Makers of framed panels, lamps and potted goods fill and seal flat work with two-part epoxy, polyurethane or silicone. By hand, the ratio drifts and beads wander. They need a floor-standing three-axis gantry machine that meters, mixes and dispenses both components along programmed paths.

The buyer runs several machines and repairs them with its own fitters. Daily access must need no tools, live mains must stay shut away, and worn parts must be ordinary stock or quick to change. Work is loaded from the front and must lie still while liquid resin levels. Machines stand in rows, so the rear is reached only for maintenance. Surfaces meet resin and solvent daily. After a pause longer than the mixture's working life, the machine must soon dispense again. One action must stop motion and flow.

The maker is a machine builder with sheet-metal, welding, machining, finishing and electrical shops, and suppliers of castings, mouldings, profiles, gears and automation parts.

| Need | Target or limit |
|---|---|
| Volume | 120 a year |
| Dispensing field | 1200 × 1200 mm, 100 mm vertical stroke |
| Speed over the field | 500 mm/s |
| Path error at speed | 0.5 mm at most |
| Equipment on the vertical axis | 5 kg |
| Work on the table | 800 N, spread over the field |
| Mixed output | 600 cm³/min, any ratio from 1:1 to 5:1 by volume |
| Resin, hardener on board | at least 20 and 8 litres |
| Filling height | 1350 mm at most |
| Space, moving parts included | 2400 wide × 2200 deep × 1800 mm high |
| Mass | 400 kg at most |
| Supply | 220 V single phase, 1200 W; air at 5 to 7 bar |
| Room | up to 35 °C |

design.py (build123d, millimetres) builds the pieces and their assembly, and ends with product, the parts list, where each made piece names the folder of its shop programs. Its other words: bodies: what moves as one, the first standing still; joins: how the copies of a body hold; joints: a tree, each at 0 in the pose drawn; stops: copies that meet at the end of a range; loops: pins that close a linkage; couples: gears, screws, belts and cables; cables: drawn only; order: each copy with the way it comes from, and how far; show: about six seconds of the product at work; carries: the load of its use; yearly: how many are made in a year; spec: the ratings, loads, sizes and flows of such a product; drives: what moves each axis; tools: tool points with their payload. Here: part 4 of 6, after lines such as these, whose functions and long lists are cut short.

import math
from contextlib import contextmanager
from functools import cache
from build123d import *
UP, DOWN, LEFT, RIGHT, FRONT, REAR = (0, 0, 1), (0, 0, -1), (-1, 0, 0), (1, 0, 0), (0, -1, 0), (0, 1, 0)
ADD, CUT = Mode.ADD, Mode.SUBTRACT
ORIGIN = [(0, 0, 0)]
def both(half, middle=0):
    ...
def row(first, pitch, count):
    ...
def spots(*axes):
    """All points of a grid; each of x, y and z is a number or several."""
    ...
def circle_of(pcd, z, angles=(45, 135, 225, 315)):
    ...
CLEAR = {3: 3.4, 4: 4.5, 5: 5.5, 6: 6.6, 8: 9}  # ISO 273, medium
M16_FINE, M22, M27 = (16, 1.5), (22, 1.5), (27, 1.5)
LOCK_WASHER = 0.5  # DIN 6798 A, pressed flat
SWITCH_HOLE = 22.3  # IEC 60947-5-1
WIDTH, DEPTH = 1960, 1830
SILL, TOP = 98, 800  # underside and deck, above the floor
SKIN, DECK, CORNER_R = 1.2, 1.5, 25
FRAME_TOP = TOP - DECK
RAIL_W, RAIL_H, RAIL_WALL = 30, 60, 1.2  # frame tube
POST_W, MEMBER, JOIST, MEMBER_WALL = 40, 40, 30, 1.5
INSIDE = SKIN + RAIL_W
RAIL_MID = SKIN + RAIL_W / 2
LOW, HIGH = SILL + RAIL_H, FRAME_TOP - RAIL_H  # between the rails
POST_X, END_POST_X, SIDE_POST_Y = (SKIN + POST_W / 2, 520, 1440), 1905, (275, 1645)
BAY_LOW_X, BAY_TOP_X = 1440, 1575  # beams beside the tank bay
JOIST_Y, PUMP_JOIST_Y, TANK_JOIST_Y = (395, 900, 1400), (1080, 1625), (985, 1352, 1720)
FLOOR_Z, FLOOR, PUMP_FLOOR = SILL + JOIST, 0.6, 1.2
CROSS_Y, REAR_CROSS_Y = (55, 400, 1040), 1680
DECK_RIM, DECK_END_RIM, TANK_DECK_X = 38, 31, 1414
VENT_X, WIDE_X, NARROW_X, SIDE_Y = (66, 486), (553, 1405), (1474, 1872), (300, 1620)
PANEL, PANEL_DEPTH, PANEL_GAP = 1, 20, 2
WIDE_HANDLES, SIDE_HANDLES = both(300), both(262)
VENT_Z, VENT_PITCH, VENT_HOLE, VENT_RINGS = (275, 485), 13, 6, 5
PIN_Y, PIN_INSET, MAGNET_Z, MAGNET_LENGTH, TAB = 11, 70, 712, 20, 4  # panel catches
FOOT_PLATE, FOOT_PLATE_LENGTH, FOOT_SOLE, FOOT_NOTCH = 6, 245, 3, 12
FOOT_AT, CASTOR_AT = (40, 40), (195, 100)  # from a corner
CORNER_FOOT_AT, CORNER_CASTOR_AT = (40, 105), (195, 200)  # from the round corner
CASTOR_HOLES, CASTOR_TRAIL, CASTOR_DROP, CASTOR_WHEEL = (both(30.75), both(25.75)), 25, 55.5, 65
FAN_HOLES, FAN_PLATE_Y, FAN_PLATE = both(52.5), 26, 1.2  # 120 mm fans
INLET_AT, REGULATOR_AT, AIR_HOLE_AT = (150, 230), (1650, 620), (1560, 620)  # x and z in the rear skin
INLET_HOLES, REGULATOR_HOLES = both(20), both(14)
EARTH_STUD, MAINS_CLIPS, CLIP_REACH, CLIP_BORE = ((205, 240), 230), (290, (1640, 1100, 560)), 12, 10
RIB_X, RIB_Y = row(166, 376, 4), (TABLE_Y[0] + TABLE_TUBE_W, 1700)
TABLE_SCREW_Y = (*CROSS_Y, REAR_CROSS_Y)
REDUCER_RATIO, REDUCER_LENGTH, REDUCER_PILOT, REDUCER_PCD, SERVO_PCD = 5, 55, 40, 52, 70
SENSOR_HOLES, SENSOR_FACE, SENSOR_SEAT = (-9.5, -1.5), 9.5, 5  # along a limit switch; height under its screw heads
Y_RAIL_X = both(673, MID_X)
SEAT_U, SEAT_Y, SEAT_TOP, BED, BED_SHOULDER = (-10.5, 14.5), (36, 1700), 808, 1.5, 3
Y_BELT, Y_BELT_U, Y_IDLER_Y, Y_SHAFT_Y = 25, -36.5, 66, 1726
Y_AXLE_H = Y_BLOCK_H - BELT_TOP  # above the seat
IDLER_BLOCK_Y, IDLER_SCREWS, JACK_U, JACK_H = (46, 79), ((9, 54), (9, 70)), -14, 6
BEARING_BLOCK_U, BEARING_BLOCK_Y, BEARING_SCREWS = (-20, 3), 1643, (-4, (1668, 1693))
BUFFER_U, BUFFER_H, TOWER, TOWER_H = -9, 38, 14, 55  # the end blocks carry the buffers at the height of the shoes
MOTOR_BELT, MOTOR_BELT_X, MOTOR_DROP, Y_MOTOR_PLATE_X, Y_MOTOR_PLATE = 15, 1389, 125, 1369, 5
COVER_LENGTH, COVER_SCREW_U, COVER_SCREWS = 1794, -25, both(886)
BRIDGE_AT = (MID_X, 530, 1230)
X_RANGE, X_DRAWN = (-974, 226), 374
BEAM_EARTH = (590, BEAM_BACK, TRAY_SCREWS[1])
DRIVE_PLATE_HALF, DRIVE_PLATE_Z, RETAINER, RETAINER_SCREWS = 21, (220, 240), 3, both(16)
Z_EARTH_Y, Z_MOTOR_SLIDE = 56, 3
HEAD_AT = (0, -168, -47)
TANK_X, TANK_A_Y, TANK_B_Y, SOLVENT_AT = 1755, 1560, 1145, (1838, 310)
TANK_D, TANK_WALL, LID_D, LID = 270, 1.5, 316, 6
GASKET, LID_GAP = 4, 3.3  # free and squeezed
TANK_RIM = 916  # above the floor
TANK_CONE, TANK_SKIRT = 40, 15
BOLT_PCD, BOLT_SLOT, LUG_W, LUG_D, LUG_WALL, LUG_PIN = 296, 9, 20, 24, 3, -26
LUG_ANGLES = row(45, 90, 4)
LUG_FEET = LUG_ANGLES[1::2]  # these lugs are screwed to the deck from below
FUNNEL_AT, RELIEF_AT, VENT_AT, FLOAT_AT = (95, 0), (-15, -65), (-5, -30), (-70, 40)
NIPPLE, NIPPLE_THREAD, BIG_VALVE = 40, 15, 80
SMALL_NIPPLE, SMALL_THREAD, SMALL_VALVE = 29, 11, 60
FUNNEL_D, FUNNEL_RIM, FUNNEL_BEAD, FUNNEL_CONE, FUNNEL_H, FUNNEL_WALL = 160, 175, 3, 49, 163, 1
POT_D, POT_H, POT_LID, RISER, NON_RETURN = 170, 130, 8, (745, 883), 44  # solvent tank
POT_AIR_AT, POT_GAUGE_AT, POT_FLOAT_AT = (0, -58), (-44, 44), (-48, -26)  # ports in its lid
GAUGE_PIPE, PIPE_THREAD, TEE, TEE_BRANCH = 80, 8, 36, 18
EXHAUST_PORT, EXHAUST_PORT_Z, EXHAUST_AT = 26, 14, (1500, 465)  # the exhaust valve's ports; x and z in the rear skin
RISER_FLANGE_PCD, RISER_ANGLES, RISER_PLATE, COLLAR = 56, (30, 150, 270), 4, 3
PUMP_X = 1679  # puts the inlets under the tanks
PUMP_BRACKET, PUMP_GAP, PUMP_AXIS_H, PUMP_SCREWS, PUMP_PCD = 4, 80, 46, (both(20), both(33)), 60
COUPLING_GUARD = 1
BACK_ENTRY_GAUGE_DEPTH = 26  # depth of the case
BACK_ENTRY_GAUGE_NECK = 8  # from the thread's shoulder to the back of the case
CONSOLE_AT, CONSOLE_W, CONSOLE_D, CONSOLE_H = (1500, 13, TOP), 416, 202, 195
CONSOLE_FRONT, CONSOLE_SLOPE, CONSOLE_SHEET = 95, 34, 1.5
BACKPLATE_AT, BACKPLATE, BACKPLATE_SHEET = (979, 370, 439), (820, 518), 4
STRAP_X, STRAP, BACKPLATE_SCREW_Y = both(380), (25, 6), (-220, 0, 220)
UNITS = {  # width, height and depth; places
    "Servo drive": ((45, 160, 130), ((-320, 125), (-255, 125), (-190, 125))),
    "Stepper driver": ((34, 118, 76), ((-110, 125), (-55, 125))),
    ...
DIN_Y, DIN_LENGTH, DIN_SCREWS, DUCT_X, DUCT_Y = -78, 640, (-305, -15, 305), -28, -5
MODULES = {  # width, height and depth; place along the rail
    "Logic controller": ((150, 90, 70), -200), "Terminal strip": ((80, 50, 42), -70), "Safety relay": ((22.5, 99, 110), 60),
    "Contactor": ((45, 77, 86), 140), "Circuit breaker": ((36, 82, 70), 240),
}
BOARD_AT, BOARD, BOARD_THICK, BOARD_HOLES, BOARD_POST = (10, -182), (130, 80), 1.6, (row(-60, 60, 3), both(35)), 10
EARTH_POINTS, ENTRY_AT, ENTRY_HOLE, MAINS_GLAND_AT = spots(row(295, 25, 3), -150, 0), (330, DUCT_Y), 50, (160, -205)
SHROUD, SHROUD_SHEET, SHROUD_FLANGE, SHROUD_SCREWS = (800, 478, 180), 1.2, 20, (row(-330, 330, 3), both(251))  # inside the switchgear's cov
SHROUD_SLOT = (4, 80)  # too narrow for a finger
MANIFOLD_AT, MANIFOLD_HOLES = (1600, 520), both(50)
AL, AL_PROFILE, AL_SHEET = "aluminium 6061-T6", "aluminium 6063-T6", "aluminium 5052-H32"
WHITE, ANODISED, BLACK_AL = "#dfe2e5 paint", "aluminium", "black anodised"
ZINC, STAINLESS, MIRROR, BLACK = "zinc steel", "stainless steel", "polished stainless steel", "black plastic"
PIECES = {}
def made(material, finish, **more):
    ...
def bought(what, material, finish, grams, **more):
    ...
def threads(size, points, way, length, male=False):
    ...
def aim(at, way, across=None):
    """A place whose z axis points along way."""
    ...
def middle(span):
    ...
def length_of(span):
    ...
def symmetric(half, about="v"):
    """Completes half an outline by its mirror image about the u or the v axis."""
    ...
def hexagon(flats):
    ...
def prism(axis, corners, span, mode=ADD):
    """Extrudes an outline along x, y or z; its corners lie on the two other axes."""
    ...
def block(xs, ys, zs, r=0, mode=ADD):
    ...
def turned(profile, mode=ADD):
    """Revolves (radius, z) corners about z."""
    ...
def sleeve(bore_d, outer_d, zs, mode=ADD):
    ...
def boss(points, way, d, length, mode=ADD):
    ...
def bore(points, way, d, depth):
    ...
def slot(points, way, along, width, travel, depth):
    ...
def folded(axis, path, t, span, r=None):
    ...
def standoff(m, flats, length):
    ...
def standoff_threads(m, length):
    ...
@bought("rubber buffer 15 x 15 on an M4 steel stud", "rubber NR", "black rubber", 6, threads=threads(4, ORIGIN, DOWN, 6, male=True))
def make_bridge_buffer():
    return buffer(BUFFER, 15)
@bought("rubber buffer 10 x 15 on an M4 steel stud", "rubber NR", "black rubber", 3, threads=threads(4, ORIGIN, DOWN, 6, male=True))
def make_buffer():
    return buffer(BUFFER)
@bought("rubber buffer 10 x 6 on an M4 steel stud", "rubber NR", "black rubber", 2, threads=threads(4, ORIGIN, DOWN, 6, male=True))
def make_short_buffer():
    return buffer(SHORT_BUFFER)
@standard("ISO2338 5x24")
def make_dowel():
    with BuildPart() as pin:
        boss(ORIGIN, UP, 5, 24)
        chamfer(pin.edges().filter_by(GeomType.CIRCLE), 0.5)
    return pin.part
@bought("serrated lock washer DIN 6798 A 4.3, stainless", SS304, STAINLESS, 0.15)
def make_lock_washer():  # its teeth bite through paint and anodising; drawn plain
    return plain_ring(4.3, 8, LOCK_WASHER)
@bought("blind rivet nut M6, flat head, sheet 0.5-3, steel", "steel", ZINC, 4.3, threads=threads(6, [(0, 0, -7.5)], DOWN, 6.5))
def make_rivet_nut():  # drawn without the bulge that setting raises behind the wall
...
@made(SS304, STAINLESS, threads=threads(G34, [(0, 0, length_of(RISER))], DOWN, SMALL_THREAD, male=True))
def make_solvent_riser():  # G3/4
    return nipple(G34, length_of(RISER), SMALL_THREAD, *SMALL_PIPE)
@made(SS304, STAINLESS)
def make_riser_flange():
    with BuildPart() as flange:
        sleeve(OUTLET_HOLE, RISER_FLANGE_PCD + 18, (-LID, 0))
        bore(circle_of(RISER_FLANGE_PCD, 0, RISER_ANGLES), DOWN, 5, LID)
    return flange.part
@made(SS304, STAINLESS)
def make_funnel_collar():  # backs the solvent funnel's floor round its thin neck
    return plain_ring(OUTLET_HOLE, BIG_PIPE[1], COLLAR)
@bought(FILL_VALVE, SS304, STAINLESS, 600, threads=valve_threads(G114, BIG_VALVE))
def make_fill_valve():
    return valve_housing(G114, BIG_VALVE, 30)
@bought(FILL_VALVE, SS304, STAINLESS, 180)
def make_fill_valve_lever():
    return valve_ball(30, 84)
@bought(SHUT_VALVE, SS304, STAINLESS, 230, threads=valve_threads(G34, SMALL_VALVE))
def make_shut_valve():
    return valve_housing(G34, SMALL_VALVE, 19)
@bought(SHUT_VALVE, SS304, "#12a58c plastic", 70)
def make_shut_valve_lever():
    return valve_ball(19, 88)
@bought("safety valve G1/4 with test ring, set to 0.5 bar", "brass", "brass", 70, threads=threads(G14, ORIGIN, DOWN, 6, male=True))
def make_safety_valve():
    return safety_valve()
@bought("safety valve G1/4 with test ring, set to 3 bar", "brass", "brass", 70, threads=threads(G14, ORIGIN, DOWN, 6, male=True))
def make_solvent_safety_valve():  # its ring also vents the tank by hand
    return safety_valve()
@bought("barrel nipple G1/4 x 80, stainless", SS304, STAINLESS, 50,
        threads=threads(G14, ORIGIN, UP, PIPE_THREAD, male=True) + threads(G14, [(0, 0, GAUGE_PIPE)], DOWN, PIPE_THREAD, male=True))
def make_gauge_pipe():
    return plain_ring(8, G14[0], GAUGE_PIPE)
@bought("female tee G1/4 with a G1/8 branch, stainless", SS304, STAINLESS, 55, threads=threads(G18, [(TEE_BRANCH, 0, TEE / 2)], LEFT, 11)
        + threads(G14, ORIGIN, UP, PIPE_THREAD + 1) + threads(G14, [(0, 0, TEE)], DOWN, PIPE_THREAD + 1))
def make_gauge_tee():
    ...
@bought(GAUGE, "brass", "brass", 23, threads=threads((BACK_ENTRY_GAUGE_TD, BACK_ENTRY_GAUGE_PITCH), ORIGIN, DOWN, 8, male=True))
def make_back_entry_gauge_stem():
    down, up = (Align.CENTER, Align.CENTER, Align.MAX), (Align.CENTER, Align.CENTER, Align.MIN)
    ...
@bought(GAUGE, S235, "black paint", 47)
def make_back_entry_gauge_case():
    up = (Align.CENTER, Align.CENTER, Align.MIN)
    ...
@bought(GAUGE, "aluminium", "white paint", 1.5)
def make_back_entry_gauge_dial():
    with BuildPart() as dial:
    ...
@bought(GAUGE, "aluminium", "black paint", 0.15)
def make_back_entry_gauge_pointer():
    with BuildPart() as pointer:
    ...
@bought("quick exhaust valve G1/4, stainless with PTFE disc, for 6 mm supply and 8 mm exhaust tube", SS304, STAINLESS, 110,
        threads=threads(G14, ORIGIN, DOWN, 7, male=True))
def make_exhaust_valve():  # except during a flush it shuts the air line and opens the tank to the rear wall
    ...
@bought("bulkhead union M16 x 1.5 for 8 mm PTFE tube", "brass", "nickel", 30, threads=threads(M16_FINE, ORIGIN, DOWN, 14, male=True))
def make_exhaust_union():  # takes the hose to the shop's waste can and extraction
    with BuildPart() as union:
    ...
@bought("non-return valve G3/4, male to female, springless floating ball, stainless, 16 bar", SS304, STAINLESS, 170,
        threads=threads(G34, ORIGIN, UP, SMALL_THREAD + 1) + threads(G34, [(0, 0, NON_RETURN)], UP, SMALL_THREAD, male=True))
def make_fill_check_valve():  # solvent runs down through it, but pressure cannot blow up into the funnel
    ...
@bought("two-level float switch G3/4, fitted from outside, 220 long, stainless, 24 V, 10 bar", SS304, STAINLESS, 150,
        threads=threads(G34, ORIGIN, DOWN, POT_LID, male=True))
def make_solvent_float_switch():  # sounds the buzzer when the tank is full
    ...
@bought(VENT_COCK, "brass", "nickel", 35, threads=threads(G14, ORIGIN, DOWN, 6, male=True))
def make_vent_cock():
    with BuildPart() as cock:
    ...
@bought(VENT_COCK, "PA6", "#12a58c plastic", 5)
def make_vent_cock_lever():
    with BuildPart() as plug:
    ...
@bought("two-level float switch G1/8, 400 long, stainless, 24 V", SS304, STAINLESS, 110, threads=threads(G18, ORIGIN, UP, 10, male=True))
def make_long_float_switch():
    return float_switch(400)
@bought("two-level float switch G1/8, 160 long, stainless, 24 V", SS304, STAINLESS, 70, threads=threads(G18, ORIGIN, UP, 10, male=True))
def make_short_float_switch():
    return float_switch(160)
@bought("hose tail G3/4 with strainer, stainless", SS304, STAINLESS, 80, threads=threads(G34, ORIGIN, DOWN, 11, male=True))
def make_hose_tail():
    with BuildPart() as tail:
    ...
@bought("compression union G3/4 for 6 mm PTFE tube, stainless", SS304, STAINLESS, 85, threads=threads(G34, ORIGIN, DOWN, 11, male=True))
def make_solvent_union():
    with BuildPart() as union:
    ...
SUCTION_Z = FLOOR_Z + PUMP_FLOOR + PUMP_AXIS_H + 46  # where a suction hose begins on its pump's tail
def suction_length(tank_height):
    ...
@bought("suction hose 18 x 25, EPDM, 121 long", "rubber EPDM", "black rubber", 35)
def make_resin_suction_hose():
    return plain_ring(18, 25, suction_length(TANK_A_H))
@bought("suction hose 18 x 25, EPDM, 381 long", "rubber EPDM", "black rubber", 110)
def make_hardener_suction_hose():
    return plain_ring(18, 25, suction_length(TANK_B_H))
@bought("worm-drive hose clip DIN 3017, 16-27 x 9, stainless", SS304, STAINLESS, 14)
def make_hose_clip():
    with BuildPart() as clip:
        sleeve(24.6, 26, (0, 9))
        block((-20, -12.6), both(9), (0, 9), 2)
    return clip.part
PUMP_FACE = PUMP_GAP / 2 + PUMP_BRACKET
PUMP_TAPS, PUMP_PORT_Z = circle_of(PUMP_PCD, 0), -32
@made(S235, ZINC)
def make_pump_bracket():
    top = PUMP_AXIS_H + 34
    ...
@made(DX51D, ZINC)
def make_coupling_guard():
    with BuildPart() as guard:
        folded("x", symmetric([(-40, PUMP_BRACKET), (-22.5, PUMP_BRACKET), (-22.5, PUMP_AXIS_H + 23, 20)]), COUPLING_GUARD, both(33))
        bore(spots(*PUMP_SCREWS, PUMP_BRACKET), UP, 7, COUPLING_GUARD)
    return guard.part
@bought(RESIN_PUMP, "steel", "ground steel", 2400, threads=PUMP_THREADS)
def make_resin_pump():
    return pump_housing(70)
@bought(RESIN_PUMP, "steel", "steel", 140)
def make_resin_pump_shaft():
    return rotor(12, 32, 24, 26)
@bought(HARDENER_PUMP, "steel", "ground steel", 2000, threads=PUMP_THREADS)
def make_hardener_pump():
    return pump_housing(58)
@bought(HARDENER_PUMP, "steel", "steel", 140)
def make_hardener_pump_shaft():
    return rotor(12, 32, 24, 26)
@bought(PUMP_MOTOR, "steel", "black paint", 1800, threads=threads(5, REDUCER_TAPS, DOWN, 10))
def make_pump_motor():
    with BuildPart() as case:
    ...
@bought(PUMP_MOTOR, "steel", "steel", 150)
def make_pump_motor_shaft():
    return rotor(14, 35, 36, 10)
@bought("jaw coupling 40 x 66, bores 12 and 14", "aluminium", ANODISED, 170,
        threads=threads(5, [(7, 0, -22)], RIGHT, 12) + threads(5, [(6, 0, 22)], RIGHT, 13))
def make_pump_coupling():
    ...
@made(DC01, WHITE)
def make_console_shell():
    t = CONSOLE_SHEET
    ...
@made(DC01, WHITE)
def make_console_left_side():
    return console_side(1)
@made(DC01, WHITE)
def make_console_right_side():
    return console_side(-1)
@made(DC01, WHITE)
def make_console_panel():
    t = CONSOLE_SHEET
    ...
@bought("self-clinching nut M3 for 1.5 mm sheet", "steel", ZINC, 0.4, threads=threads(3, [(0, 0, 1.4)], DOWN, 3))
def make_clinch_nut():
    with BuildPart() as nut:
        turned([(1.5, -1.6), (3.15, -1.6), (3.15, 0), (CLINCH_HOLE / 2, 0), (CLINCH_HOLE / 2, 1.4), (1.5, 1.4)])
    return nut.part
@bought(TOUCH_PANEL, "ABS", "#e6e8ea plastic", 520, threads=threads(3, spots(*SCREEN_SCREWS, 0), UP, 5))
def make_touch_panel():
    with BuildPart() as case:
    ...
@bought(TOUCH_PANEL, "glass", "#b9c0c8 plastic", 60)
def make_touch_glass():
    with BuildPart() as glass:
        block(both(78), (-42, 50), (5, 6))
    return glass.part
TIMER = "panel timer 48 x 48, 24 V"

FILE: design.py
@bought(TIMER, "ABS", BLACK, 110)
def make_timer():
    with BuildPart() as case:
        block(both(26), both(28), (0, 10), 2)
        block(both(22.3), both(22.3), (-65, 0), 1)
        block(both(19), both(20), (9, 10), mode=CUT)
        for s in (-1, 1):  # spring catches
            block(both(6), (s * 19.5, s * 21.1), (-22, 0), mode=CUT)
            prism("x", [(s * 22.3, -CONSOLE_SHEET), (s * 23, -CONSOLE_SHEET), (s * 22.3, -9)], both(5))
    return case.part


@bought(TIMER, "PC", "#c9ccd0 plastic", 3)
def make_timer_face():
    with BuildPart() as face:
        block(both(19), both(20), (9, 10))
        with Locations((0, -13, 10)), GridLocations(9, 1, 4, 1):
            Box(7, 6, 1.5)
    return face.part


def switch_body(travel):
    with BuildPart() as body:
        turned([(0, -42), (10, -42), (10, -14), (11, -14), (11, 0), (14.75, 0), (14.75, 9), (13.5, 11), (11.53, 11), (11.53, 7 - travel),
                (4.03, 7 - travel), (4.03, -8), (6.03, -8), (6.03, -12 - travel), (0, -12 - travel)])
        for x in both(5):  # terminals
            block(both(0.4, x), both(3), (-49, -42))
    return body.part


def plunger(top):
    turned([(0, -12), (6, -12), (6, -8), (4, -8), (4, 7), (11.5, 7), *top])


def button_cap():
    with BuildPart() as cap:
        plunger([(11.5, 13, 1), (0, 13)])
    return cap.part


SWITCH_THREAD = threads(M22, ORIGIN, DOWN, 14, male=True)
BUTTON, SELECTOR = "industrial push button 22 mm, momentary, 1 NO", "selector switch 22 mm, two positions, 1 NO"
EMERGENCY_STOP = "one-piece emergency stop switch for a 22 mm hole, mushroom 40, twist release, 2 NC"


@bought(BUTTON, "zinc", "chrome", 35, threads=SWITCH_THREAD)
def make_push_button():
    return switch_body(3)


@bought(BUTTON, "PC", "#f2c84b plastic", 4)
def make_start_cap():
    return button_cap()


@bought(BUTTON, "PC", "#ef9a98 plastic", 4)
def make_pause_cap():
    return button_cap()


@bought(BUTTON, "PC", "#2d3a42 plastic", 4)
def make_purge_cap():
    return button_cap()


@bought(BUTTON, "PC", "#c9690c plastic", 4)
def make_reset_cap():
    return button_cap()


@bought(SELECTOR, "zinc", "chrome", 35, threads=SWITCH_THREAD)
def make_selector():
    return switch_body(0.05)


@bought(SELECTOR, "PA6", BLACK, 6)
def make_selector_knob():
    with BuildPart() as knob:
        plunger([(11.5, 14, 1), (0, 14)])
        prism("x", [(-12.5, 14), (12.5, 14), (11, 26, 2), (-11, 26, 2)], both(3))
    return knob.part


@bought(EMERGENCY_STOP, "PA6", BLACK, 42, threads=SWITCH_THREAD)
def make_emergency_stop():
    return switch_body(5)


@bought(EMERGENCY_STOP, "PA6", "#d41408 plastic", 14)
def make_emergency_stop_head():
    with BuildPart() as head:
        plunger([(11.5, 20), (20, 22), (20, 32, 4), (9, 34), (9, 33), (0, 33)])
    return head.part


def ring_nut(m, outer_d):
    with BuildPart() as nut:
        sleeve(m, outer_d, (0, 5))
        bore(circle_of(outer_d + 1.5, 0, row(0, 45, 8)), UP, 3, 5)
    return nut.part


@bought("knurled mounting ring M22 x 1.5", "PA6", "grey plastic", 3, threads=threads(M22, ORIGIN, UP, 5))
def make_switch_ring():
    return ring_nut(22, 29)


@bought("knurled mounting ring M16 x 1.5", "brass", "nickel", 5, threads=threads(M16_FINE, ORIGIN, UP, 5))
def make_socket_ring():
    return ring_nut(16, 22)


LEGEND = "legend holder for 22 mm switches, with blank label"


@bought(LEGEND, "ABS", BLACK, 2)
def make_legend_holder():
    with BuildPart() as holder:
        prism("z", [(-15, -34, 3), (15, -34, 3), (15, 15, 14.5), (-15, 15, 14.5)], (0, 1.5))
        bore(ORIGIN, UP, SWITCH_HOLE, 1.5)
    return holder.part


@bought(LEGEND, "ABS", "white plastic", 0.3)
def make_legend_label():
    with BuildPart() as label:
        block(both(12), (-30, -19), (1.5, 2), 1)
    return label.part


@bought("LED signal lamp 50 x 90 with buzzer, three colours, 24 V 3 W", "PC", "#e9eaec plastic", 90,
        threads=threads(M16_FINE, ORIGIN, DOWN, 14, male=True))
def make_signal_lamp():
    with BuildPart() as lamp:
        turned([(0, -14), (8, -14), (8, 0), (25, 0), (24, 90, 8), (0, 90)])
    return lamp.part


@bought("circular panel socket GX16, 8 pins", "zinc", "nickel", 12,
        threads=threads(M16_FINE, ORIGIN, DOWN, 10, male=True) + threads((16, 1), [(0, 0, 2)], UP, 6, male=True))
def make_pendant_socket():
    with BuildPart() as socket:
        turned([(0, -10), (8, -10), (8, 0), (9.5, 0), (9.5, 2), (8, 2), (8, 8), (0, 8)])
    return socket.part


@bought("circular cable plug GX16, 8 pins", "zinc", "nickel", 20, threads=threads((16, 1), [(0, 0, 2)], UP, 6))
def make_pendant_plug():
    with BuildPart() as plug:
        turned([(8, 2), (9.5, 2), (9.5, 12), (8, 12), (7.5, 30), (6, 32), (6, 42), (0, 42), (0, 8), (8, 8)])
    return plug.part


# ================================================================ electrics and air
MAINS_UNITS = {  # metal cases with insulated terminals
    "Motor supply": "enclosed power supply 220 V to 48 V, 350 W",
    "Control supply": "enclosed power supply 220 V to 24 V, 150 W",
    "Mains filter": "mains filter 250 V 10 A",
}


def unit_ears(name):
    return spots(0, both(UNITS[name][0][1] / 2 + 7), 0)


@made(AL_SHEET, ANODISED)
def make_backplate():
    t = BACKPLATE_SHEET
    with BuildPart() as plate:
        block(both(BACKPLATE[0] / 2), both(BACKPLATE[1] / 2), (-t, 0), 4)
        bore(spots(STRAP_X, BACKPLATE_SCREW_Y, 0), DOWN, 7.5, t)
        for name, (_, places) in UNITS.items():
            with Locations(*places):
                bore(unit_ears(name), DOWN, 4, t)
        bore(spots(DIN_SCREWS, DIN_Y, 0) + [(DUCT_X + x, DUCT_Y, 0) for x in DIN_SCREWS] + EARTH_POINTS + spots(*SHROUD_SCREWS, 0), DOWN, 4, t)
        bore([(*ENTRY_AT, 0)], DOWN, ENTRY_HOLE, t)
        bore([(*MAINS_GLAND_AT, 0)], DOWN, M16_FINE[0], t)
        with Locations(BOARD_AT):
            bore(spots(*BOARD_HOLES, 0), DOWN, 3, t)
    return plate.part


@made(AL_SHEET, ANODISED)
def make_switchgear_cover():  # shuts in all mains terminals, under a closed roof; it comes off only with a key
    w, h, d = SHROUD
    with BuildPart() as cover:
        folded("x", symmetric([(-h / 2 - SHROUD_FLANGE, 0), (-h / 2, 0), (-h / 2, d)]), SHROUD_SHEET, both(w / 2), 1.5)
        slot(spots(row(-60, 16, 24), -h / 2, d / 2), FRONT, UP, *SHROUD_SLOT, SHROUD_SHEET)  # air passes through the underside
        bore(spots(*SHROUD_SCREWS, 0), UP, 5.5, SHROUD_SHEET)
    return cover.part


def switchgear_end():
    _, h, d = SHROUD
    prism("x", symmetric([(h / 2 + SHROUD_SHEET, 0), (h / 2 + SHROUD_SHEET, d + SHROUD_SHEET, 1.5 + SHROUD_SHEET)]), (0, SHROUD_SHEET))


@made(AL_SHEET, ANODISED)
def make_switchgear_blank_end():  # faces the pumps and tanks
    with BuildPart() as end:
        switchgear_end()
    return end.part


@made(AL_SHEET, ANODISED)
def make_switchgear_vent_end():  # faces the fans
    with BuildPart() as end:
        switchgear_end()
        slot(spots(0, row(-60, 12, 24), SHROUD[2] / 2), RIGHT, UP, *SHROUD_SLOT, SHROUD_SHEET)
    return end.part


@bought("rubber grommet for a 50 mm hole, 4 mm panel", "rubber EPDM", "black rubber", 6)
def make_entry_grommet():
    return grommet(ENTRY_HOLE, BACKPLATE_SHEET)


@bought("cable gland M16 x 1.5 with strain relief, for 5 to 10 mm", "PA6", "grey plastic", 8, threads=threads(M16_FINE, ORIGIN, DOWN, 8, male=True))
def make_mains_gland():
    with BuildPart() as gland:
        turned([(0, -8), (8, -8), (8, 24, 2), (0, 24)])
        for zs in ((0, 5), (10, 20)):
            prism("z", hexagon(20), zs)
        bore([(0, 0, -8)], UP, 10, 32)
    return gland.part


def terminals_of(name):
    _, h, d = UNITS[name][0]
    with BuildPart() as strip:
        block(both(6), both(h / 2 - 10), (d, d + 8))
    return strip.part


def cased_unit(name):
    """A closed unit with two ears, cooling slots and, unless it is a mains unit, a terminal strip."""
    w, h, d = UNITS[name][0]
    with BuildPart() as case:
        block(both(w / 2), both(h / 2), (0, d), 2)
        block(both(12), both(h / 2 + 13), (0, 2), 3)
        if name not in MAINS_UNITS:
            add(terminals_of(name))
        with Locations(*spots(both(w / 2), 0, d / 2)), GridLocations(1, 12, 1, int(h / 12) - 1):
            Box(3, 5, d - 14, mode=CUT)
        bore(unit_ears(name), UP, 5, 2)
    return case.part


@bought("AC servo drive, 220 V 400 W, 2.8 A, 8.5 A peak", "PC-ABS", "dark grey plastic", 800)
def make_servo_drive():
    return cased_unit("Servo drive")


@bought("closed-loop stepper driver, 48 V 5 A", "aluminium", "black paint", 280)
def make_stepper_driver():
    return cased_unit("Stepper driver")


@bought("brushless motor driver, 48 V 8 A", "aluminium", "black paint", 200)
def make_mixer_driver():
    return cased_unit("Mixer driver")


@bought(MAINS_UNITS["Motor supply"], "PA6", BLACK, 20)
def make_motor_supply_terminals():
    return terminals_of("Motor supply")


@bought(MAINS_UNITS["Motor supply"], "aluminium", ANODISED, 740)
def make_motor_supply():
    return cased_unit("Motor supply")


@bought(MAINS_UNITS["Control supply"], "PA6", BLACK, 20)
def make_control_supply_terminals():
    return terminals_of("Control supply")


@bought(MAINS_UNITS["Control supply"], "aluminium", ANODISED, 460)
def make_control_supply():
    return cased_unit("Control supply")


@bought("three-axis motion controller, 24 V 6 W", "steel", "black paint", 450)
def make_motion_controller():
    return cased_unit("Motion controller")


@bought(MAINS_UNITS["Mains filter"], "PA6", BLACK, 20)
def make_mains_filter_terminals():
    return terminals_of("Mains filter")


@bought(MAINS_UNITS["Mains filter"], "steel", "nickel", 180)
def make_mains_filter():
    return cased_unit("Mains filter")


@bought("top hat rail 35 x 7.5, EN 60715, 640 long", "steel", ZINC, 210)
def make_hat_rail():
    with BuildPart() as rail:
        folded("x", [(-17.5, 6.5), (-13.5, 6.5), (-13.5, 0), (13.5, 0), (13.5, 6.5), (17.5, 6.5)], 1, both(DIN_LENGTH / 2), 0.5)
        bore(spots(DIN_SCREWS, 0, 0), UP, 5, 1)
    return rail.part


@bought("slotted wiring duct 30 x 40, 640 long", "PVC", "grey plastic", 220)
def make_wiring_duct():
    with BuildPart() as duct:
        block(both(DIN_LENGTH / 2), both(15), (0, 40))
        block(both(DIN_LENGTH / 2), both(13.5), (2, 40), mode=CUT)
        with Locations((0, 0, 25)), GridLocations(20, 1, DIN_LENGTH // 20, 1):
            Box(9, 30, 30, mode=CUT)
        bore(spots(DIN_SCREWS, 0, 0), UP, 5, 2)
    return duct.part


def rail_module(name):
    """A unit whose foot hooks over the top hat rail, with a row of terminals at each end."""
    w, h, d = MODULES[name][0]
    with BuildPart() as case:
        prism("x", symmetric([(h / 2, 3), (h / 2, 0.7 * d), (h / 4, 0.7 * d), (h / 4, d)]), both(w / 2))
        prism("x", symmetric([(16.9, 3), (16.9, 6.5), (17.5, 6.5), (17.5, 7.5)]), both(w / 2), CUT)
        with Locations((0, 0, 0.7 * d)), GridLocations(10, 0.75 * h, int(w / 10), 2):
            Hole(2.5, 4)
    return case.part


@bought("programmable logic controller for DIN rail, 24 V 10 W, 24 inputs, 16 outputs", "PC-ABS", "#d8d8d0 plastic", 480)
def make_logic_controller():
    return rail_module("Logic controller")


@bought("terminal blocks for DIN rail, 8 ways, 2.5 mm2", "PA6", "grey plastic", 90)
def make_terminal_strip():
    return rail_module("Terminal strip")


@bought("two-channel safety relay for DIN rail, 24 V, with instant contacts and contacts delayed by 0.1 s", "PA6", "yellow plastic", 180)
def make_safety_relay():
    return rail_module("Safety relay")


@bought("contactor for DIN rail, 250 V 12 A, 24 V coil", "PA6", "dark grey plastic", 340)
def make_contactor():
    return rail_module("Contactor")


@bought("two-pole circuit breaker for DIN rail, 250 V C10", "PA6", "white plastic", 220)
def make_circuit_breaker():
    return rail_module("Circuit breaker")


@bought("tinned ring terminal M4, 2.5 mm2, for one earth lead", "copper", "tin", 1)
def make_earth_lug():
    with BuildPart() as lug:
        block(both(4), (-16, 4), (0, 1), 3)
        bore(ORIGIN, UP, 4.3, 1)
    return lug.part


@bought("cable P-clip 10 mm, steel, plastic-dipped", "steel", "black paint", 4)
def make_cable_clip():
    axis = [(CLIP_REACH, -5, CLIP_BORE / 2 + 1)]
    with BuildPart() as clip:
        block((-5, CLIP_REACH), both(5), (0, 2))
        boss(axis, REAR, CLIP_BORE + 1.8, 10)
        bore(axis, REAR, CLIP_BORE, 10)
        bore(ORIGIN, UP, CLEAR[4], 2)
    return clip.part


@made("FR4", "green")
def make_interface_board():
    with BuildPart() as board:
        block(both(BOARD[0] / 2), both(BOARD[1] / 2), (0, BOARD_THICK))
        bore(spots(*BOARD_HOLES, 0), UP, 3.2, BOARD_THICK)
    return board.part


@bought("hexagon standoff M3 x 10, male-female, brass", "brass", "brass", 2, threads=standoff_threads(3, BOARD_POST))
def make_board_post():
    return standoff(3, 5.5, BOARD_POST)


@bought("IEC appliance inlet C14 with two-pole switch and 10 A fuse, 250 V", "PA6", BLACK, 30)
def make_mains_inlet():
    with BuildPart() as inlet:
        prism("z", symmetric([(15.5, -25.5, 2), (25, -3, 3), (25, 3, 3), (15.5, 25.5, 2)]), (0, 3))
        block(both(13.5), both(23.5), (-28, 0), 2)
        prism("z", symmetric([(7, -22), (12, -17), (12, -6)]), (-14, 3), CUT)
        for x, y in ((-7, -12), (0, -16), (7, -12)):
            block(both(1, x), both(2, y), (-14, -1))
            block(both(0.4, x), both(3.15, y), (-38, -28))  # 6.3 mm tabs
        prism("y", [(-9, 3), (9, 3), (9, 7), (0, 4.5), (-9, 4.5)], (8, 20))
        bore(spots(INLET_HOLES, 0, 0), UP, CLEAR[3], 3)
    return inlet.part


@bought("insulating boot for an IEC inlet module", "rubber EPDM", "black rubber", 14)
def make_inlet_boot():  # covers the tabs and the bared end of the mains cable
    with BuildPart() as boot:
        block(both(15.5), both(25.5), (-56, -8), 3)
        boss([(0, -12, -56)], DOWN, 13, 14)
        block(both(12.8), both(22.3), (-54.5, -8), 2, CUT)  # stretched 5% over the inlet
        bore([(0, -12, -54)], DOWN, 10, 16)
        bore([(0, -20, -46)], FRONT, 3, 6)  # earth lead
    return boot.part


@bought("air filter-regulator G1/4 with gauge, 0.5 to 8 bar", "zinc", "grey paint", 320, threads=threads(4, spots(REGULATOR_HOLES, 0, 0), REAR, 8))
def make_air_regulator():
    with BuildPart() as regulator:
        block(both(22), (0, 42), both(18), 3)
        boss([(0, 21, 0)], UP, 30, 58)
        boss([(0, 21, 0)], DOWN, 34, 95)
        boss([(0, 42, 0)], REAR, 40, 16)
        boss([(-38, 21, 0)], RIGHT, 14, 76)
        bore([(-38, 21, 0)], RIGHT, 8, 76)
        bore(spots(REGULATOR_HOLES, 0, 0), REAR, 4, 8)
    return regulator.part


@bought("air manifold with three spring-return solenoid valves, 24 V 4.8 W: 5/2 with twin outlets, 3/2, and 3/2 with a regulator set to 2 bar",
        "aluminium", ANODISED, 680)
def make_valve_manifold():  # needles, purge air, air to the solvent tank
    with BuildPart() as manifold:
        block(both(58), both(25), (0, 8), 3)
        block(both(40), both(30), (0, 24), 2)
        for x in row(-26, 26, 3):
            block(both(9, x), (-28, 30), (24, 52), 1)
            block(both(11, x), (30, 66), (24, 58), 2)
        boss(spots(-26, row(-21, 14, 4), 52) + spots((0, 26), 12, 52), UP, 11, 12)
        boss([(26, -14, 52)], UP, 16, 14)  # regulator
        bore(spots(MANIFOLD_HOLES, 0, 0), UP, CLEAR[4], 8)
    return manifold.part


# ================================================================ the assembly plan
# Each call puts copies in their places, and so also gives their body, their joins and their step in the order.
PLACES, BODIES, JOINS, JOINTS, COUPLES, DRIVES, ORDER = {}, {"frame": []}, [], [], [], [], []
LOOPS, STOPS = [], []
open_groups, open_bodies = [ORDER], ["frame"]


def place(name, at, body=None):
    PLACES.setdefault(name, []).append(at if isinstance(at, Location) else Pos(*at))
    copy = f"{name}-{len(PLACES[name])}"
    BODIES.setdefault(body or open_bodies[-1], []).append(copy)
    return copy


def step(copies, way, travel):
    # "wound" stands for an endless belt that is slipped over its wheels and then tensioned
    how = {"in_place": way} if isinstance(way, str) else {"path": way} if isinstance(way, list) else {"from": rounded(way), "travel": travel}
    open_groups[-1].append({"put": copies, **(how if open_groups[-1] else {})})
    return copies


def put(name, places, way=UP, travel=60, body=None):
    """Copies of one piece that come from way; a list of moves is a path."""
    return step([place(name, at, body) for at in (places if isinstance(places, list) else [places])], way, travel)


def put_unit(parts, at, way=UP, travel=60):
    """The parts of one bought unit, each with its body (None: the open one)."""
    return step([place(name, at, body) for name, body in parts.items()], way, travel)


@contextmanager
def group(name, way=UP, travel=60):
    open_groups.append([])
    yield
    steps = open_groups.pop()
    open_groups[-1].append({"group": name, "steps": steps})
    step(["@" + name], way, travel)


@contextmanager
def on(body):
    open_bodies.append(body)
    yield
    open_bodies.pop()


def rounded(vector):
    return [round(c, 4) + 0 for c in vector]


def point(frame, local=(0, 0, 0)):
    return rounded((frame * Pos(*local)).position)


def heading(frame, local=UP):
    return tuple((frame * Pos(*local)).position - frame.position)


def join(kind, copies, partners):
    JOINS.extend([a, b, kind] for a in copies for b in partners)
    return copies


def join_each(kind, copies, partners):
    JOINS.extend([a, b, kind] for a, b in zip(copies, partners, strict=True))
    return copies


def joint(name, kind, frame, axis=UP, moves=None, **words):
    JOINTS.append({"name": name, "type": kind, "on": open_bodies[-1], "moves": moves or name,
                   "at": point(frame), "axis": rounded(heading(frame, axis)), **words})


def couple(follows, drive, between, **words):
    COUPLES.append({"follows": follows, "drive": drive, "between": between, **words})


def fasteners(name, frame, way, points, travel, body, singly, out=()):
    first = heading(frame, way)
    way_in = [rounded(Vector(first) * travel), *out] if out else first
    return [copy for batch in ([[p] for p in points] if singly else [points])
            for copy in put(name, [frame * aim(p, way) for p in batch], way_in, travel, body)]

def screws(kind, m, length, frame, way, points, body=None, singly=False, out=(), lock=True):
    """Screws whose heads bear at points of frame and look along way; out lists further moves."""
    shaken = lock and kind != "Cap" and (body or open_bodies[-1]) != "frame"  # set screws and short grips on what moves
    name = f"{kind} screw M{m}x{length}" + " with thread lock" * shaken
    PIECES[name] = {"bought": f"{dict(Cap='ISO4762', Button='ISO7380', Set='ISO4026')[kind]} M{m}x{length}"}
    return fasteners(name, frame, way, points, length + 2, body, singly, out)


def nuts(m, frame, way, points, travel=12, singly=False, out=()):
    PIECES[f"Nut M{m}"] = {"bought": f"ISO4032 M{m}"}
    fasteners(f"Nut M{m}", frame, way, points, travel, None, singly, out)


def shifted(points, way, distance):
    return [tuple(Vector(p) + Vector(way) * distance) for p in points]


WORLD = Location()
ALONG_Y, HALF_TURN = Rot(0, 0, 90), Rot(0, 0, 180)
PANELS = [  # piece, opening, handles, place (its face looks to -y), side of the frame
    ("Vent panel", VENT_X, (0,), Pos(middle(VENT_X), 0), "front"),
    ("Wide panel", WIDE_X, WIDE_HANDLES, Pos(middle(WIDE_X), 0), "front"),
    ("Narrow panel", NARROW_X, (0,), Pos(middle(NARROW_X), 0), "front"),
    ("Wide panel", WIDE_X, WIDE_HANDLES, Pos(middle(WIDE_X), DEPTH) * HALF_TURN, "rear"),
    ("Side panel", SIDE_Y, SIDE_HANDLES, Pos(WIDTH, middle(SIDE_Y)) * ALONG_Y, "right"),
    ("Side panel", SIDE_Y, SIDE_HANDLES, Pos(0, middle(SIDE_Y)) * Rot(0, 0, -90), "left"),
]
Y_SIDES = [("Left", 1, Pos(Y_RAIL_X[0], 0, SEAT_TOP), WORLD), ("Right", -1, Pos(Y_RAIL_X[1], 0, SEAT_TOP), HALF_TURN)]
Y_ENDS = [aim((Y_RAIL_X[1] - BUFFER_U, y, SEAT_TOP + TOWER_H), UP, way) for y, way in ((IDLER_BLOCK_Y[1], REAR), (BEARING_BLOCK_Y, FRONT))]
BRIDGE = Pos(*BRIDGE_AT)
CARRIAGE = BRIDGE * Pos(X_DRAWN, 0)
HEAD = CARRIAGE * Pos(*HEAD_AT)
CONSOLE = Pos(*CONSOLE_AT)
ELECTRICS = aim(BACKPLATE_AT, FRONT)
FRAME_EARTHS = [aim(p, FRONT) for p in spots(EARTH_STUD[0], DEPTH - SKIN, EARTH_STUD[1])]
PANEL_EARTHS = [ELECTRICS * Pos(*p) * HALF_TURN for p in EARTH_POINTS]
MAINS_INLET = aim((INLET_AT[0], DEPTH, INLET_AT[1]), REAR, LEFT)
BRIDGE_EARTH = BRIDGE * aim(BEAM_EARTH, REAR, DOWN)
CARRIAGE_EARTH = CARRIAGE * Pos(0, Z_EARTH_Y, DRIVE_PLATE_Z[1]) * Rot(0, 0, -90)
CORNERS = [  # piece, place, foot and castor
    ("Foot plate", WORLD, FOOT_AT, CASTOR_AT), ("Foot plate", Pos(0, DEPTH) * Rot(180, 0, 0), FOOT_AT, CASTOR_AT),
    ("Foot plate", Pos(WIDTH, DEPTH) * HALF_TURN, FOOT_AT, CASTOR_AT),
    ("Corner foot plate", Pos(WIDTH, 0) * Rot(0, 180, 0), CORNER_FOOT_AT, CORNER_CASTOR_AT),
]


def catches(opening):
    return both(length_of(opening) / 2 - PANEL_GAP - PIN_INSET)


def magnets_of(opening, handles):
    """One magnet for each hand that pulls."""
    return catches(opening) if len(handles) > 1 else handles


def weld_ring(z, bay_x):
    """Four rails and the bay beam at one height."""
    front = put("Front rail", (SKIN, RAIL_MID, z))
    left, bay, right = join("weld", put("Side rail", [Pos(x, INSIDE, z) * ALONG_Y for x in (RAIL_MID, bay_x, WIDTH - RAIL_MID)]), front)
    rear = join("weld", put("Rear rail", (SKIN, DEPTH - RAIL_MID, z)), [left, bay, right])
    return {"front": front, "rear": rear, "left": [left], "right": [right], "bay": [bay]}


def weld_cabinet():
    low = weld_ring(SILL + RAIL_H / 2, BAY_LOW_X)
    joists = join("weld", put("Floor joist", spots(INSIDE, JOIST_Y, SILL + JOIST / 2)), low["left"] + low["bay"])
    pump_joists = join("weld", put("Pump joist", spots(BAY_LOW_X + RAIL_W / 2, PUMP_JOIST_Y, SILL + JOIST / 2)), low["bay"] + low["right"])
    for (name, corner, foot, _), sides in zip(CORNERS, (("front", "left"), ("rear", "left"), ("rear", "right"), ("front", "right"))):
        plate = join("weld", put(name, Pos(0, 0, SILL - FOOT_PLATE / 2) * corner, DOWN), low[sides[0]] + low[sides[1]])
        join("weld", put("Weld nut", Pos(0, 0, SILL - FOOT_PLATE) * aim(point(corner, foot), DOWN), DOWN), plate)
    shared_rails = low["front"] + low["rear"] + low["bay"]
    join("weld", put("Floor", (0, 0, FLOOR_Z)), joists + shared_rails + low["left"])
    join("weld", put("Pump floor", (TANK_X, 0, FLOOR_Z)), pump_joists + shared_rails + low["right"])
    stands = {"front": [aim((x, RAIL_MID, LOW), REAR, UP) for x in (*POST_X, END_POST_X)],
              "rear": [aim((x, DEPTH - RAIL_MID, LOW), REAR, UP) for x in (*POST_X, WIDTH - POST_X[0])],
              "left": [aim((RAIL_MID, y, LOW), RIGHT, UP) for y in SIDE_POST_Y],
              "right": [aim((WIDTH - RAIL_MID, y, LOW), RIGHT, UP) for y in SIDE_POST_Y]}
    posts = {side: join("weld", put("Post", places), low[side]) for side, places in stands.items()}
    top = weld_ring(FRAME_TOP - RAIL_H / 2, BAY_TOP_X)
    for side, copies in posts.items():
        join("weld", top[side], copies)
    rear_member = join("weld", put("Rear member", (INSIDE, REAR_CROSS_Y, FRAME_TOP - RAIL_H / 2)), top["left"] + top["bay"])
    bearers = join("weld", put("Bearer", [Pos(x, INSIDE, FRAME_TOP - RAIL_H / 2) * ALONG_Y for x in BEARER_X]), top["front"] + rear_member)
    members = join("weld", put("Cross member", spots(CROSS_X[0], CROSS_Y, FRAME_TOP - MEMBER / 2)), bearers)
    for (side, _, seat, _), bearer in zip(Y_SIDES, bearers):  # both seats are drilled and tapped from one jig when all welding is done
        join("weld", put(f"{side} seat", seat), [bearer])
    tank_joists = join("weld", put("Tank joist", spots(BAY_TOP_X + RAIL_W / 2, TANK_JOIST_Y, FRAME_TOP - JOIST / 2)), top["bay"] + top["right"])
    join("weld", put("Strap", [Pos(*BACKPLATE_AT) * Pos(x, BACKPLATE_SHEET) for x in STRAP_X], UP, 700), joists[:1] + members[1:2])
    join("weld", put("Fan plate", (middle(VENT_X), FAN_PLATE_Y, 0), FRONT), low["front"] + top["front"])
    join("weld", put("Y motor plate", (Y_MOTOR_PLATE_X, Y_SHAFT_Y, SEAT_TOP + Y_AXLE_H - MOTOR_DROP), REAR, 20), rear_member)
    join("weld", put("Riser plate", (*SOLVENT_AT, FRAME_TOP)), top["bay"] + top["right"])
    for _, opening, handles, at, side in PANELS:
        join("weld", put("Sill pin", [at * Pos(x, PIN_Y, LOW) for x in catches(opening)]), low[side])
        join("weld", put("Sill stop", [at * Pos(x, PANEL_DEPTH + 1, LOW) for x in catches(opening)]), low[side])
        join("weld", put("Magnet tab", [at * Pos(x, PANEL + MAGNET_LENGTH, MAGNET_Z) for x in magnets_of(opening, handles)], DOWN), top[side])
    for side, at, way in (("front", (0, 0, 0), FRONT), ("left", (0, 0, 0), LEFT), ("right", (WIDTH - SKIN, 0, 0), RIGHT), ("rear", (0, DEPTH - SKIN, 0), REAR)):
        join("weld", put(f"{side.capitalize()} skin", at, way, 300), low[side] + top[side])  # stitch welds
    strips = join_each("weld", put("End strip", [Pos(0, 0, FRAME_TOP), Pos(TANK_DECK_X, DEPTH, FRAME_TOP) * HALF_TURN]), top["front"] + top["rear"])
    join("weld", put("Side strip", (0, 0, FRAME_TOP)), top["left"])
    deck = join("weld", put("Tank deck", (TANK_DECK_X, 0, FRAME_TOP)), top["front"] + top["right"] + top["bay"] + tank_joists + bearers[1:])
    cover_posts = [Pos(x, DEPTH / 2, TOP) * turn * Pos(COVER_SCREW_U, y) for x, (*_, turn) in zip(Y_RAIL_X, Y_SIDES) for y in COVER_SCREWS]
    join_each("weld", put("Cover post", cover_posts), strips + 2 * deck)
    for member, y in zip(members + rear_member, TABLE_SCREW_Y):
        join("crimp", put("Rivet nut", spots(RIB_X, y, FRAME_TOP)), [member])


def fit_feet():
    for n, (_, corner, foot, castor) in enumerate(CORNERS, 1):
        at = Pos(*point(corner, foot))
        put("Foot lock nut", at * Pos(0, 0, SILL - FOOT_PLATE - 21), DOWN, 20)
        put_unit({"Foot spindle": None, "Foot pad": None, "Foot sole": None}, at, DOWN)
        swivel = Pos(0, 0, SILL - FOOT_PLATE) * Pos(*point(corner, castor))
        axle = swivel * aim((CASTOR_TRAIL, 0, -CASTOR_DROP), REAR)
        step([place("Castor plate", swivel), place("Castor fork", swivel, f"castor {n}"), place("Castor wheel", axle, f"castor wheel {n}")], DOWN, 20)
        screws("Cap", 6, 10, swivel, DOWN, spots(*CASTOR_HOLES, -3))
        joint(f"castor {n}", "hinge", swivel * Pos(0, 0, -8))
        with on(f"castor {n}"):
            joint(f"castor wheel {n}", "hinge", axle)


def fit_earth(at):
    """Each earth lead has its own lug, serrated washer and screw."""
    put("Lock washer", at, heading(at))
    put("Earth lug", at * Pos(0, 0, LOCK_WASHER), heading(at))
    screws("Button", 4, 8, at, UP, [(0, 0, LOCK_WASHER + 1)])


def fit_electrics():
    for n, z in enumerate(VENT_Z, 1):
        at = aim((middle(VENT_X), FAN_PLATE_Y + FAN_PLATE, z), REAR)
        put_unit({"Fan frame": None, "Fan rotor": f"fan {n}"}, at, REAR)
        screws("Button", 4, 35, at, DOWN, spots(FAN_HOLES, FAN_HOLES, -FAN_PLATE))
        nuts(4, at, UP, spots(FAN_HOLES, FAN_HOLES, 25))
        joint(f"fan {n}", "hinge", at * Pos(0, 0, 17))
    with group("backplate", FRONT, 420):
        put("Backplate", ELECTRICS)
        for name, (_, places) in UNITS.items():
            parts = [name, f"{name} terminals"] if name in MAINS_UNITS else [name]
            step([place(part, ELECTRICS * Pos(*at)) for at in places for part in parts], FRONT, 60)
            screws("Button", 4, 6, ELECTRICS, UP, [(x, y + ear, 2) for x, y in places for _, ear, _ in unit_ears(name)])
        rail = put("Hat rail", ELECTRICS * Pos(0, DIN_Y), FRONT)
        put("Wiring duct", ELECTRICS * Pos(DUCT_X, DUCT_Y), FRONT)
        screws("Button", 4, 6, ELECTRICS, UP, spots(DIN_SCREWS, DIN_Y, 1) + [(DUCT_X + x, DUCT_Y, 2) for x in DIN_SCREWS])
        for at in PANEL_EARTHS:
            fit_earth(at)
        put("Entry grommet", ELECTRICS * Pos(*ENTRY_AT), FRONT, 10)
        put("Mains gland", ELECTRICS * aim((*MAINS_GLAND_AT, -BACKPLATE_SHEET), DOWN), REAR)
        for name, (_, x) in MODULES.items():
            join("snap", put(name, ELECTRICS * Pos(x, DIN_Y), FRONT), rail)
        board = ELECTRICS * Pos(*BOARD_AT)
        put("Board post", [board * Pos(*p) for p in spots(*BOARD_HOLES, 0)], FRONT)
        put("Interface board", board * Pos(0, 0, BOARD_POST), FRONT)
        screws("Button", 3, 6, board, UP, spots(*BOARD_HOLES, BOARD_POST + BOARD_THICK))
    screws("Button", 6, 10, ELECTRICS, UP, spots(STRAP_X, BACKPLATE_SCREW_Y, 0))
    put("Mains inlet", MAINS_INLET, REAR)
    screws("Button", 3, 10, MAINS_INLET, UP, spots(INLET_HOLES, 0, 3))
    nuts(3, MAINS_INLET, DOWN, spots(INLET_HOLES, 0, -SKIN))
    from_rear = [[0, -60, 0], [600, 0, 0], [0, 200, 0]]
    for at in FRAME_EARTHS:
        screws("Button", 4, 8, at, DOWN, [(0, 0, -SKIN)])
        put("Lock washer", at, from_rear)
        put("Earth lug", at * Pos(0, 0, LOCK_WASHER), from_rear)
        nuts(4, at, UP, [(0, 0, LOCK_WASHER + 1)], out=from_rear)
    join("press", put("Inlet boot", MAINS_INLET, from_rear), ["Mains inlet-1"])  # stretched over the inlet's body
    for at in spots(*MAINS_CLIPS, FLOOR_Z + FLOOR):
        way_in = [[0, 0, 100], [0, middle(SIDE_Y) - at[1], 0], [-400, 0, 0]]
        put("Cable clip", at, way_in)
        screws("Button", 4, 8, Pos(*at), UP, [(0, 0, 2)], out=way_in)
    nuts(4, WORLD, DOWN, spots(*MAINS_CLIPS, FLOOR_Z))
    regulator = Pos(REGULATOR_AT[0], DEPTH, REGULATOR_AT[1])
    put("Air regulator", regulator, REAR)
    screws("Button", 4, 8, regulator, FRONT, spots(REGULATOR_HOLES, -SKIN, 0))
    put("Air grommet", aim((AIR_HOLE_AT[0], DEPTH, AIR_HOLE_AT[1]), REAR), REAR, 10)
    manifold = Pos(*MANIFOLD_AT, FLOOR_Z + PUMP_FLOOR)
    put("Valve manifold", manifold)
    screws("Cap", 4, 16, manifold, UP, spots(MANIFOLD_HOLES, 0, 8), out=[[0, 0, 80], [450, 0, 0]])
    nuts(4, manifold, DOWN, spots(MANIFOLD_HOLES, 0, -PUMP_FLOOR))


def fit_pump(name, y):
    base, body = Pos(PUMP_X, y, FLOOR_Z + PUMP_FLOOR), name.lower()
    axis = base * aim((0, 0, PUMP_AXIS_H), RIGHT, UP)
    motor_face, pump_face = axis * Pos(0, 0, -PUMP_FACE), base * aim((PUMP_FACE, 0, PUMP_AXIS_H), LEFT, FRONT)
    with group(body, [[0, -30, 60], [550, 0, 0]]):
        put("Pump bracket", base)
        motor = put_unit({"Pump motor": None, "Pump motor shaft": body}, motor_face, LEFT)
        screws("Cap", 5, 12, motor_face, UP, circle_of(REDUCER_PCD, PUMP_BRACKET))
        put("Pump coupling", axis, RIGHT, 90, body)
        step([place(name, pump_face), place(f"{name} shaft", pump_face * ALONG_Y, body)], RIGHT, 60)
        screws("Cap", 5, 12, pump_face, UP, circle_of(PUMP_PCD, PUMP_BRACKET), singly=True)
        screws("Set", 5, 12, axis, RIGHT, [(18.5, 0, -22), (17.5, 0, 22)], body)
        tail = put("Hose tail", pump_face * aim((0, 36, PUMP_PORT_Z), REAR))
        put("Resin elbow", pump_face * aim((-36, 0, PUMP_PORT_Z), LEFT, REAR), REAR)
    put("Coupling guard", base, [[0, 0, 120], [0, -30, 0], [400, 0, 0]])
    screws("Cap", 6, 16, base, UP, spots(*PUMP_SCREWS, PUMP_BRACKET + COUPLING_GUARD))
    nuts(6, base, DOWN, spots(*PUMP_SCREWS, -PUMP_FLOOR))
    joint(body, "hinge", motor_face)
    DRIVES.append({"joint": body, "by": motor, "rated": 5, "peak": 9, "speed": 900})
    return tail


def fit_valve(name, title, at, way, axis=RIGHT, pivot=(0, 0, 0), turned_by=0):
    """A hand valve; turned_by 90 is drawn open."""
    swing = Pos(*pivot) * Location((0, 0, 0), axis, turned_by) * Pos(*pivot).inverse()
    pair = step([place(name, at), place(f"{name} lever", at * swing, title)], way, 30)
    joint(title, "hinge", at * Pos(*pivot), axis, range=[-turned_by, 90 - turned_by], holds_by=pair)


def fit_outlet(title, bottom, fitting, way):
    """Valve and hose fitting under a tank, whose floor's inside lies at bottom."""
    valve = bottom * Pos(0, 0, SMALL_THREAD - SMALL_NIPPLE - SMALL_VALVE / 2) * Rot(180, 0, 0)
    fit_valve("Shut valve", f"{title} outlet", valve, way, turned_by=90)
    return put(fitting, valve * Pos(0, 0, SMALL_VALVE / 2), DOWN, 15)


def fit_funnel(title, neck, top):
    """A funnel with its welded neck, whose upper end lies at top."""
    with group(f"{title} funnel"):
        pipe = put(neck, top * Rot(180, 0, 0))
        collar = join("weld", put("Funnel collar", top * Pos(0, 0, -COLLAR)), pipe) if neck == "Outlet nipple" else []
        join("weld", put("Funnel", top * Pos(0, 0, FUNNEL_WALL)), pipe + collar)


def fit_tank(title, y, shell_name, height, probe, pump_tail):
    rim = Pos(TANK_X, y, TANK_RIM)
    bottom, lid = rim * Pos(0, 0, -height - TANK_CONE - TANK_SKIRT), rim * Pos(0, 0, LID_GAP)
    spokes = [rim * Rot(0, 0, a) for a in LUG_ANGLES]
    hose = put(f"{title.capitalize()} suction hose", (TANK_X, y, SUCTION_Z), UP, 600)
    for z in (SUCTION_Z + 2, SUCTION_Z + suction_length(height) - 11):
        join("clamp", put("Hose clip", (TANK_X, y, z), UP, 600), hose)
    with group(f"{title} tank", UP, height + 120):
        shell = put(shell_name, rim)
        dish = join("weld", put("Tank bottom", bottom, DOWN), shell)
        join("weld", put("Outlet nipple", bottom * Rot(180, 0, 0), DOWN), dish)
        join("weld", put("Tank flange", rim * Pos(0, 0, -LID)), shell)
        lugs = join("weld", put("Tank lug", [at * Pos(TANK_D / 2, 0) * Rot(0, 0, -90) for at in spokes], DOWN, 20), shell)
        feet = [rim * Rot(0, 0, a) * Pos(TANK_D / 2, 0, TOP - TANK_RIM) * Rot(0, 0, -90) for a in LUG_FEET]
        join_each("weld", put("Lug foot", feet, DOWN, 20), lugs[1::2])
        for at, lug in zip(spokes, lugs):
            put("Swing bolt", at * Pos(BOLT_PCD / 2, 0, LUG_PIN), heading(at, RIGHT), 30)
            join("press", put("Lug pin", at * aim((BOLT_PCD / 2, -LUG_W / 2, LUG_PIN), REAR), heading(at, REAR), 22), [lug])
        tail = fit_outlet(title, bottom, "Hose tail", DOWN)
    screws("Cap", 6, 10, Pos(TANK_X, y), DOWN, circle_of(BOLT_PCD, FRAME_TOP, LUG_FEET), singly=True, out=[[0, 0, -400], [0, -60, 0], [500, 0, 0]])
    join("press", hose, tail + pump_tail)  # stretched over the barbs, under its clips
    put("Lid gasket", rim)
    with group(f"{title} lid", UP, height):
        join("weld", put("Tank lid", lid), put("Funnel nipple", lid * Pos(*FUNNEL_AT)))
        put(probe, lid * Pos(*FLOAT_AT), DOWN, 15)
        put("Safety valve", lid * Pos(*RELIEF_AT, LID))
        fit_valve("Vent cock", f"{title} vent", lid * Pos(*VENT_AT, LID), UP, pivot=(0, 0, 18))
    put("Ring nut", [lid * Pos(*p) * Rot(0, 0, 20) for p in circle_of(BOLT_PCD, LID)])
    valve = lid * Pos(*FUNNEL_AT, NIPPLE - NIPPLE_THREAD + BIG_VALVE / 2)
    fit_valve("Fill valve", f"{title} fill", valve * Rot(0, 0, -30), UP)
    fit_funnel(title, "Funnel nipple", valve * Pos(0, 0, BIG_VALVE / 2 - NIPPLE_THREAD + NIPPLE))


def fit_solvent_tank():
    axis = Pos(*SOLVENT_AT)
    crown, bottom = axis * Pos(0, 0, RISER[0]), axis * Pos(0, 0, RISER[0] - 2 * POT_H)
    with group("solvent tank", [[0, 0, -200], [0, 150, 0], [300, 0, 0]]):
        lower = put("Solvent tank half", bottom)
        join("weld", put("Outlet nipple", bottom * Rot(180, 0, 0), DOWN), lower)
        upper = join("weld", put("Solvent tank shell", crown), lower)
        cover = join("weld", put("Solvent tank lid", crown), upper)
        riser = join("weld", put("Solvent riser", crown), cover)
        join("weld", put("Riser flange", axis * Pos(0, 0, FRAME_TOP - RISER_PLATE), UP, 150), riser)
        put("Exhaust valve", crown * Pos(*POT_AIR_AT, POT_LID))
        put("Solvent float switch", crown * Pos(*POT_FLOAT_AT, POT_LID), UP, 230)
    screws("Button", 5, 12, axis, UP, circle_of(RISER_FLANGE_PCD, TOP, RISER_ANGLES))
    fit_outlet("solvent", bottom, "Solvent union", [[0, 0, -30], [0, 60, 0], [300, 0, 0]])
    tee = crown * Pos(*POT_GAUGE_AT, GAUGE_PIPE - PIPE_THREAD)
    put("Gauge pipe", crown * Pos(*POT_GAUGE_AT))
    put("Gauge tee", tee)
    gauge = tee * aim((TEE_BRANCH, 0, TEE / 2), RIGHT)
    put_unit({f"Back entry gauge {part}": "gauge pointer" if part == "pointer" else None for part in ("stem", "case", "dial", "pointer")}, gauge, RIGHT)
    joint("gauge pointer", "hinge", gauge * Pos(0, 0, BACK_ENTRY_GAUGE_NECK + BACK_ENTRY_GAUGE_DEPTH), DOWN, range=[0, 270], holds_by="load")
    put("Solvent safety valve", tee * Pos(0, 0, TEE))
    union = aim((EXHAUST_AT[0], DEPTH, EXHAUST_AT[1]), REAR)
    put("Exhaust union", union, REAR)
    put("Socket ring", union * aim((0, 0, -SKIN), DOWN), [[0, -60, 0], [-300, 0, 0], [0, 200, 0]])
    put("Fill check valve", axis * Pos(0, 0, RISER[1] - SMALL_THREAD))
    valve = axis * Pos(0, 0, RISER[1] - SMALL_THREAD + NON_RETURN + SMALL_VALVE / 2)
    fit_valve("Shut valve", "solvent fill", valve * Rot(0, 0, -90), UP, LEFT)
    fit_funnel("solvent", "Outlet nipple", valve * Pos(0, 0, SMALL_VALVE / 2 - SMALL_THREAD + SMALL_NIPPLE))


def fit_gear_motor(axis, face, grip, pulley_at, out, clocked=0):
    """Reducer, servo and pulley of the X or Y axis on a plate, whose screws clamp grip. Returns motor and pulley."""
    output, rotor_body = f"{axis.lower()} reducer", f"{axis.lower()} rotor"

    def way(distance):
        return [rounded(heading(face, (0, 0, distance))), *out]

    case = face * Rot(0, 0, clocked)
    _, carrier, hub = step([place("Reducer", case), place("Reducer output", face, output), place("Reducer input", case, rotor_body)], way(-90), 0)
    screws("Cap", 5, 12, case, UP, circle_of(REDUCER_PCD, grip), out=way(30))
    flange = case * Pos(0, 0, -REDUCER_LENGTH)
    stator, shaft, _ = put_unit({f"{axis} motor": None, f"{axis} motor rotor": rotor_body, f"{axis} encoder": None}, flange, way(-35))
    screws("Cap", 5, 16, flange, DOWN, circle_of(SERVO_PCD, -6), singly=True)
    wheel, = put("Drive pulley", face * Pos(0, 0, pulley_at), way(28), body=output)
    screws("Set", 4, 5, face, RIGHT, [(12, 0, pulley_at)], output)
    joint(output, "hinge", face)
    joint(rotor_body, "hinge", flange)
    couple(rotor_body, output, [hub, carrier], ratio=REDUCER_RATIO, unit=True)
    return [stator, shaft], wheel


def fit_idler(axis, belt_w, at, body, screw):
    wheel, _ = put_unit({f"{axis} idler": body, f"{axis} idler bearing": None}, at, heading(at, DOWN), 30)
    screws("Cap", 6, screw, at, DOWN, [(0, 0, 4 - belt_w / 2)])
    joint(body, "hinge", at)
    return wheel


def fit_limit_switch(at, screw):
    put("Limit switch", at, heading(at))
    screws("Cap", 3, screw, at, UP, spots(SENSOR_HOLES, 0, SENSOR_SEAT))
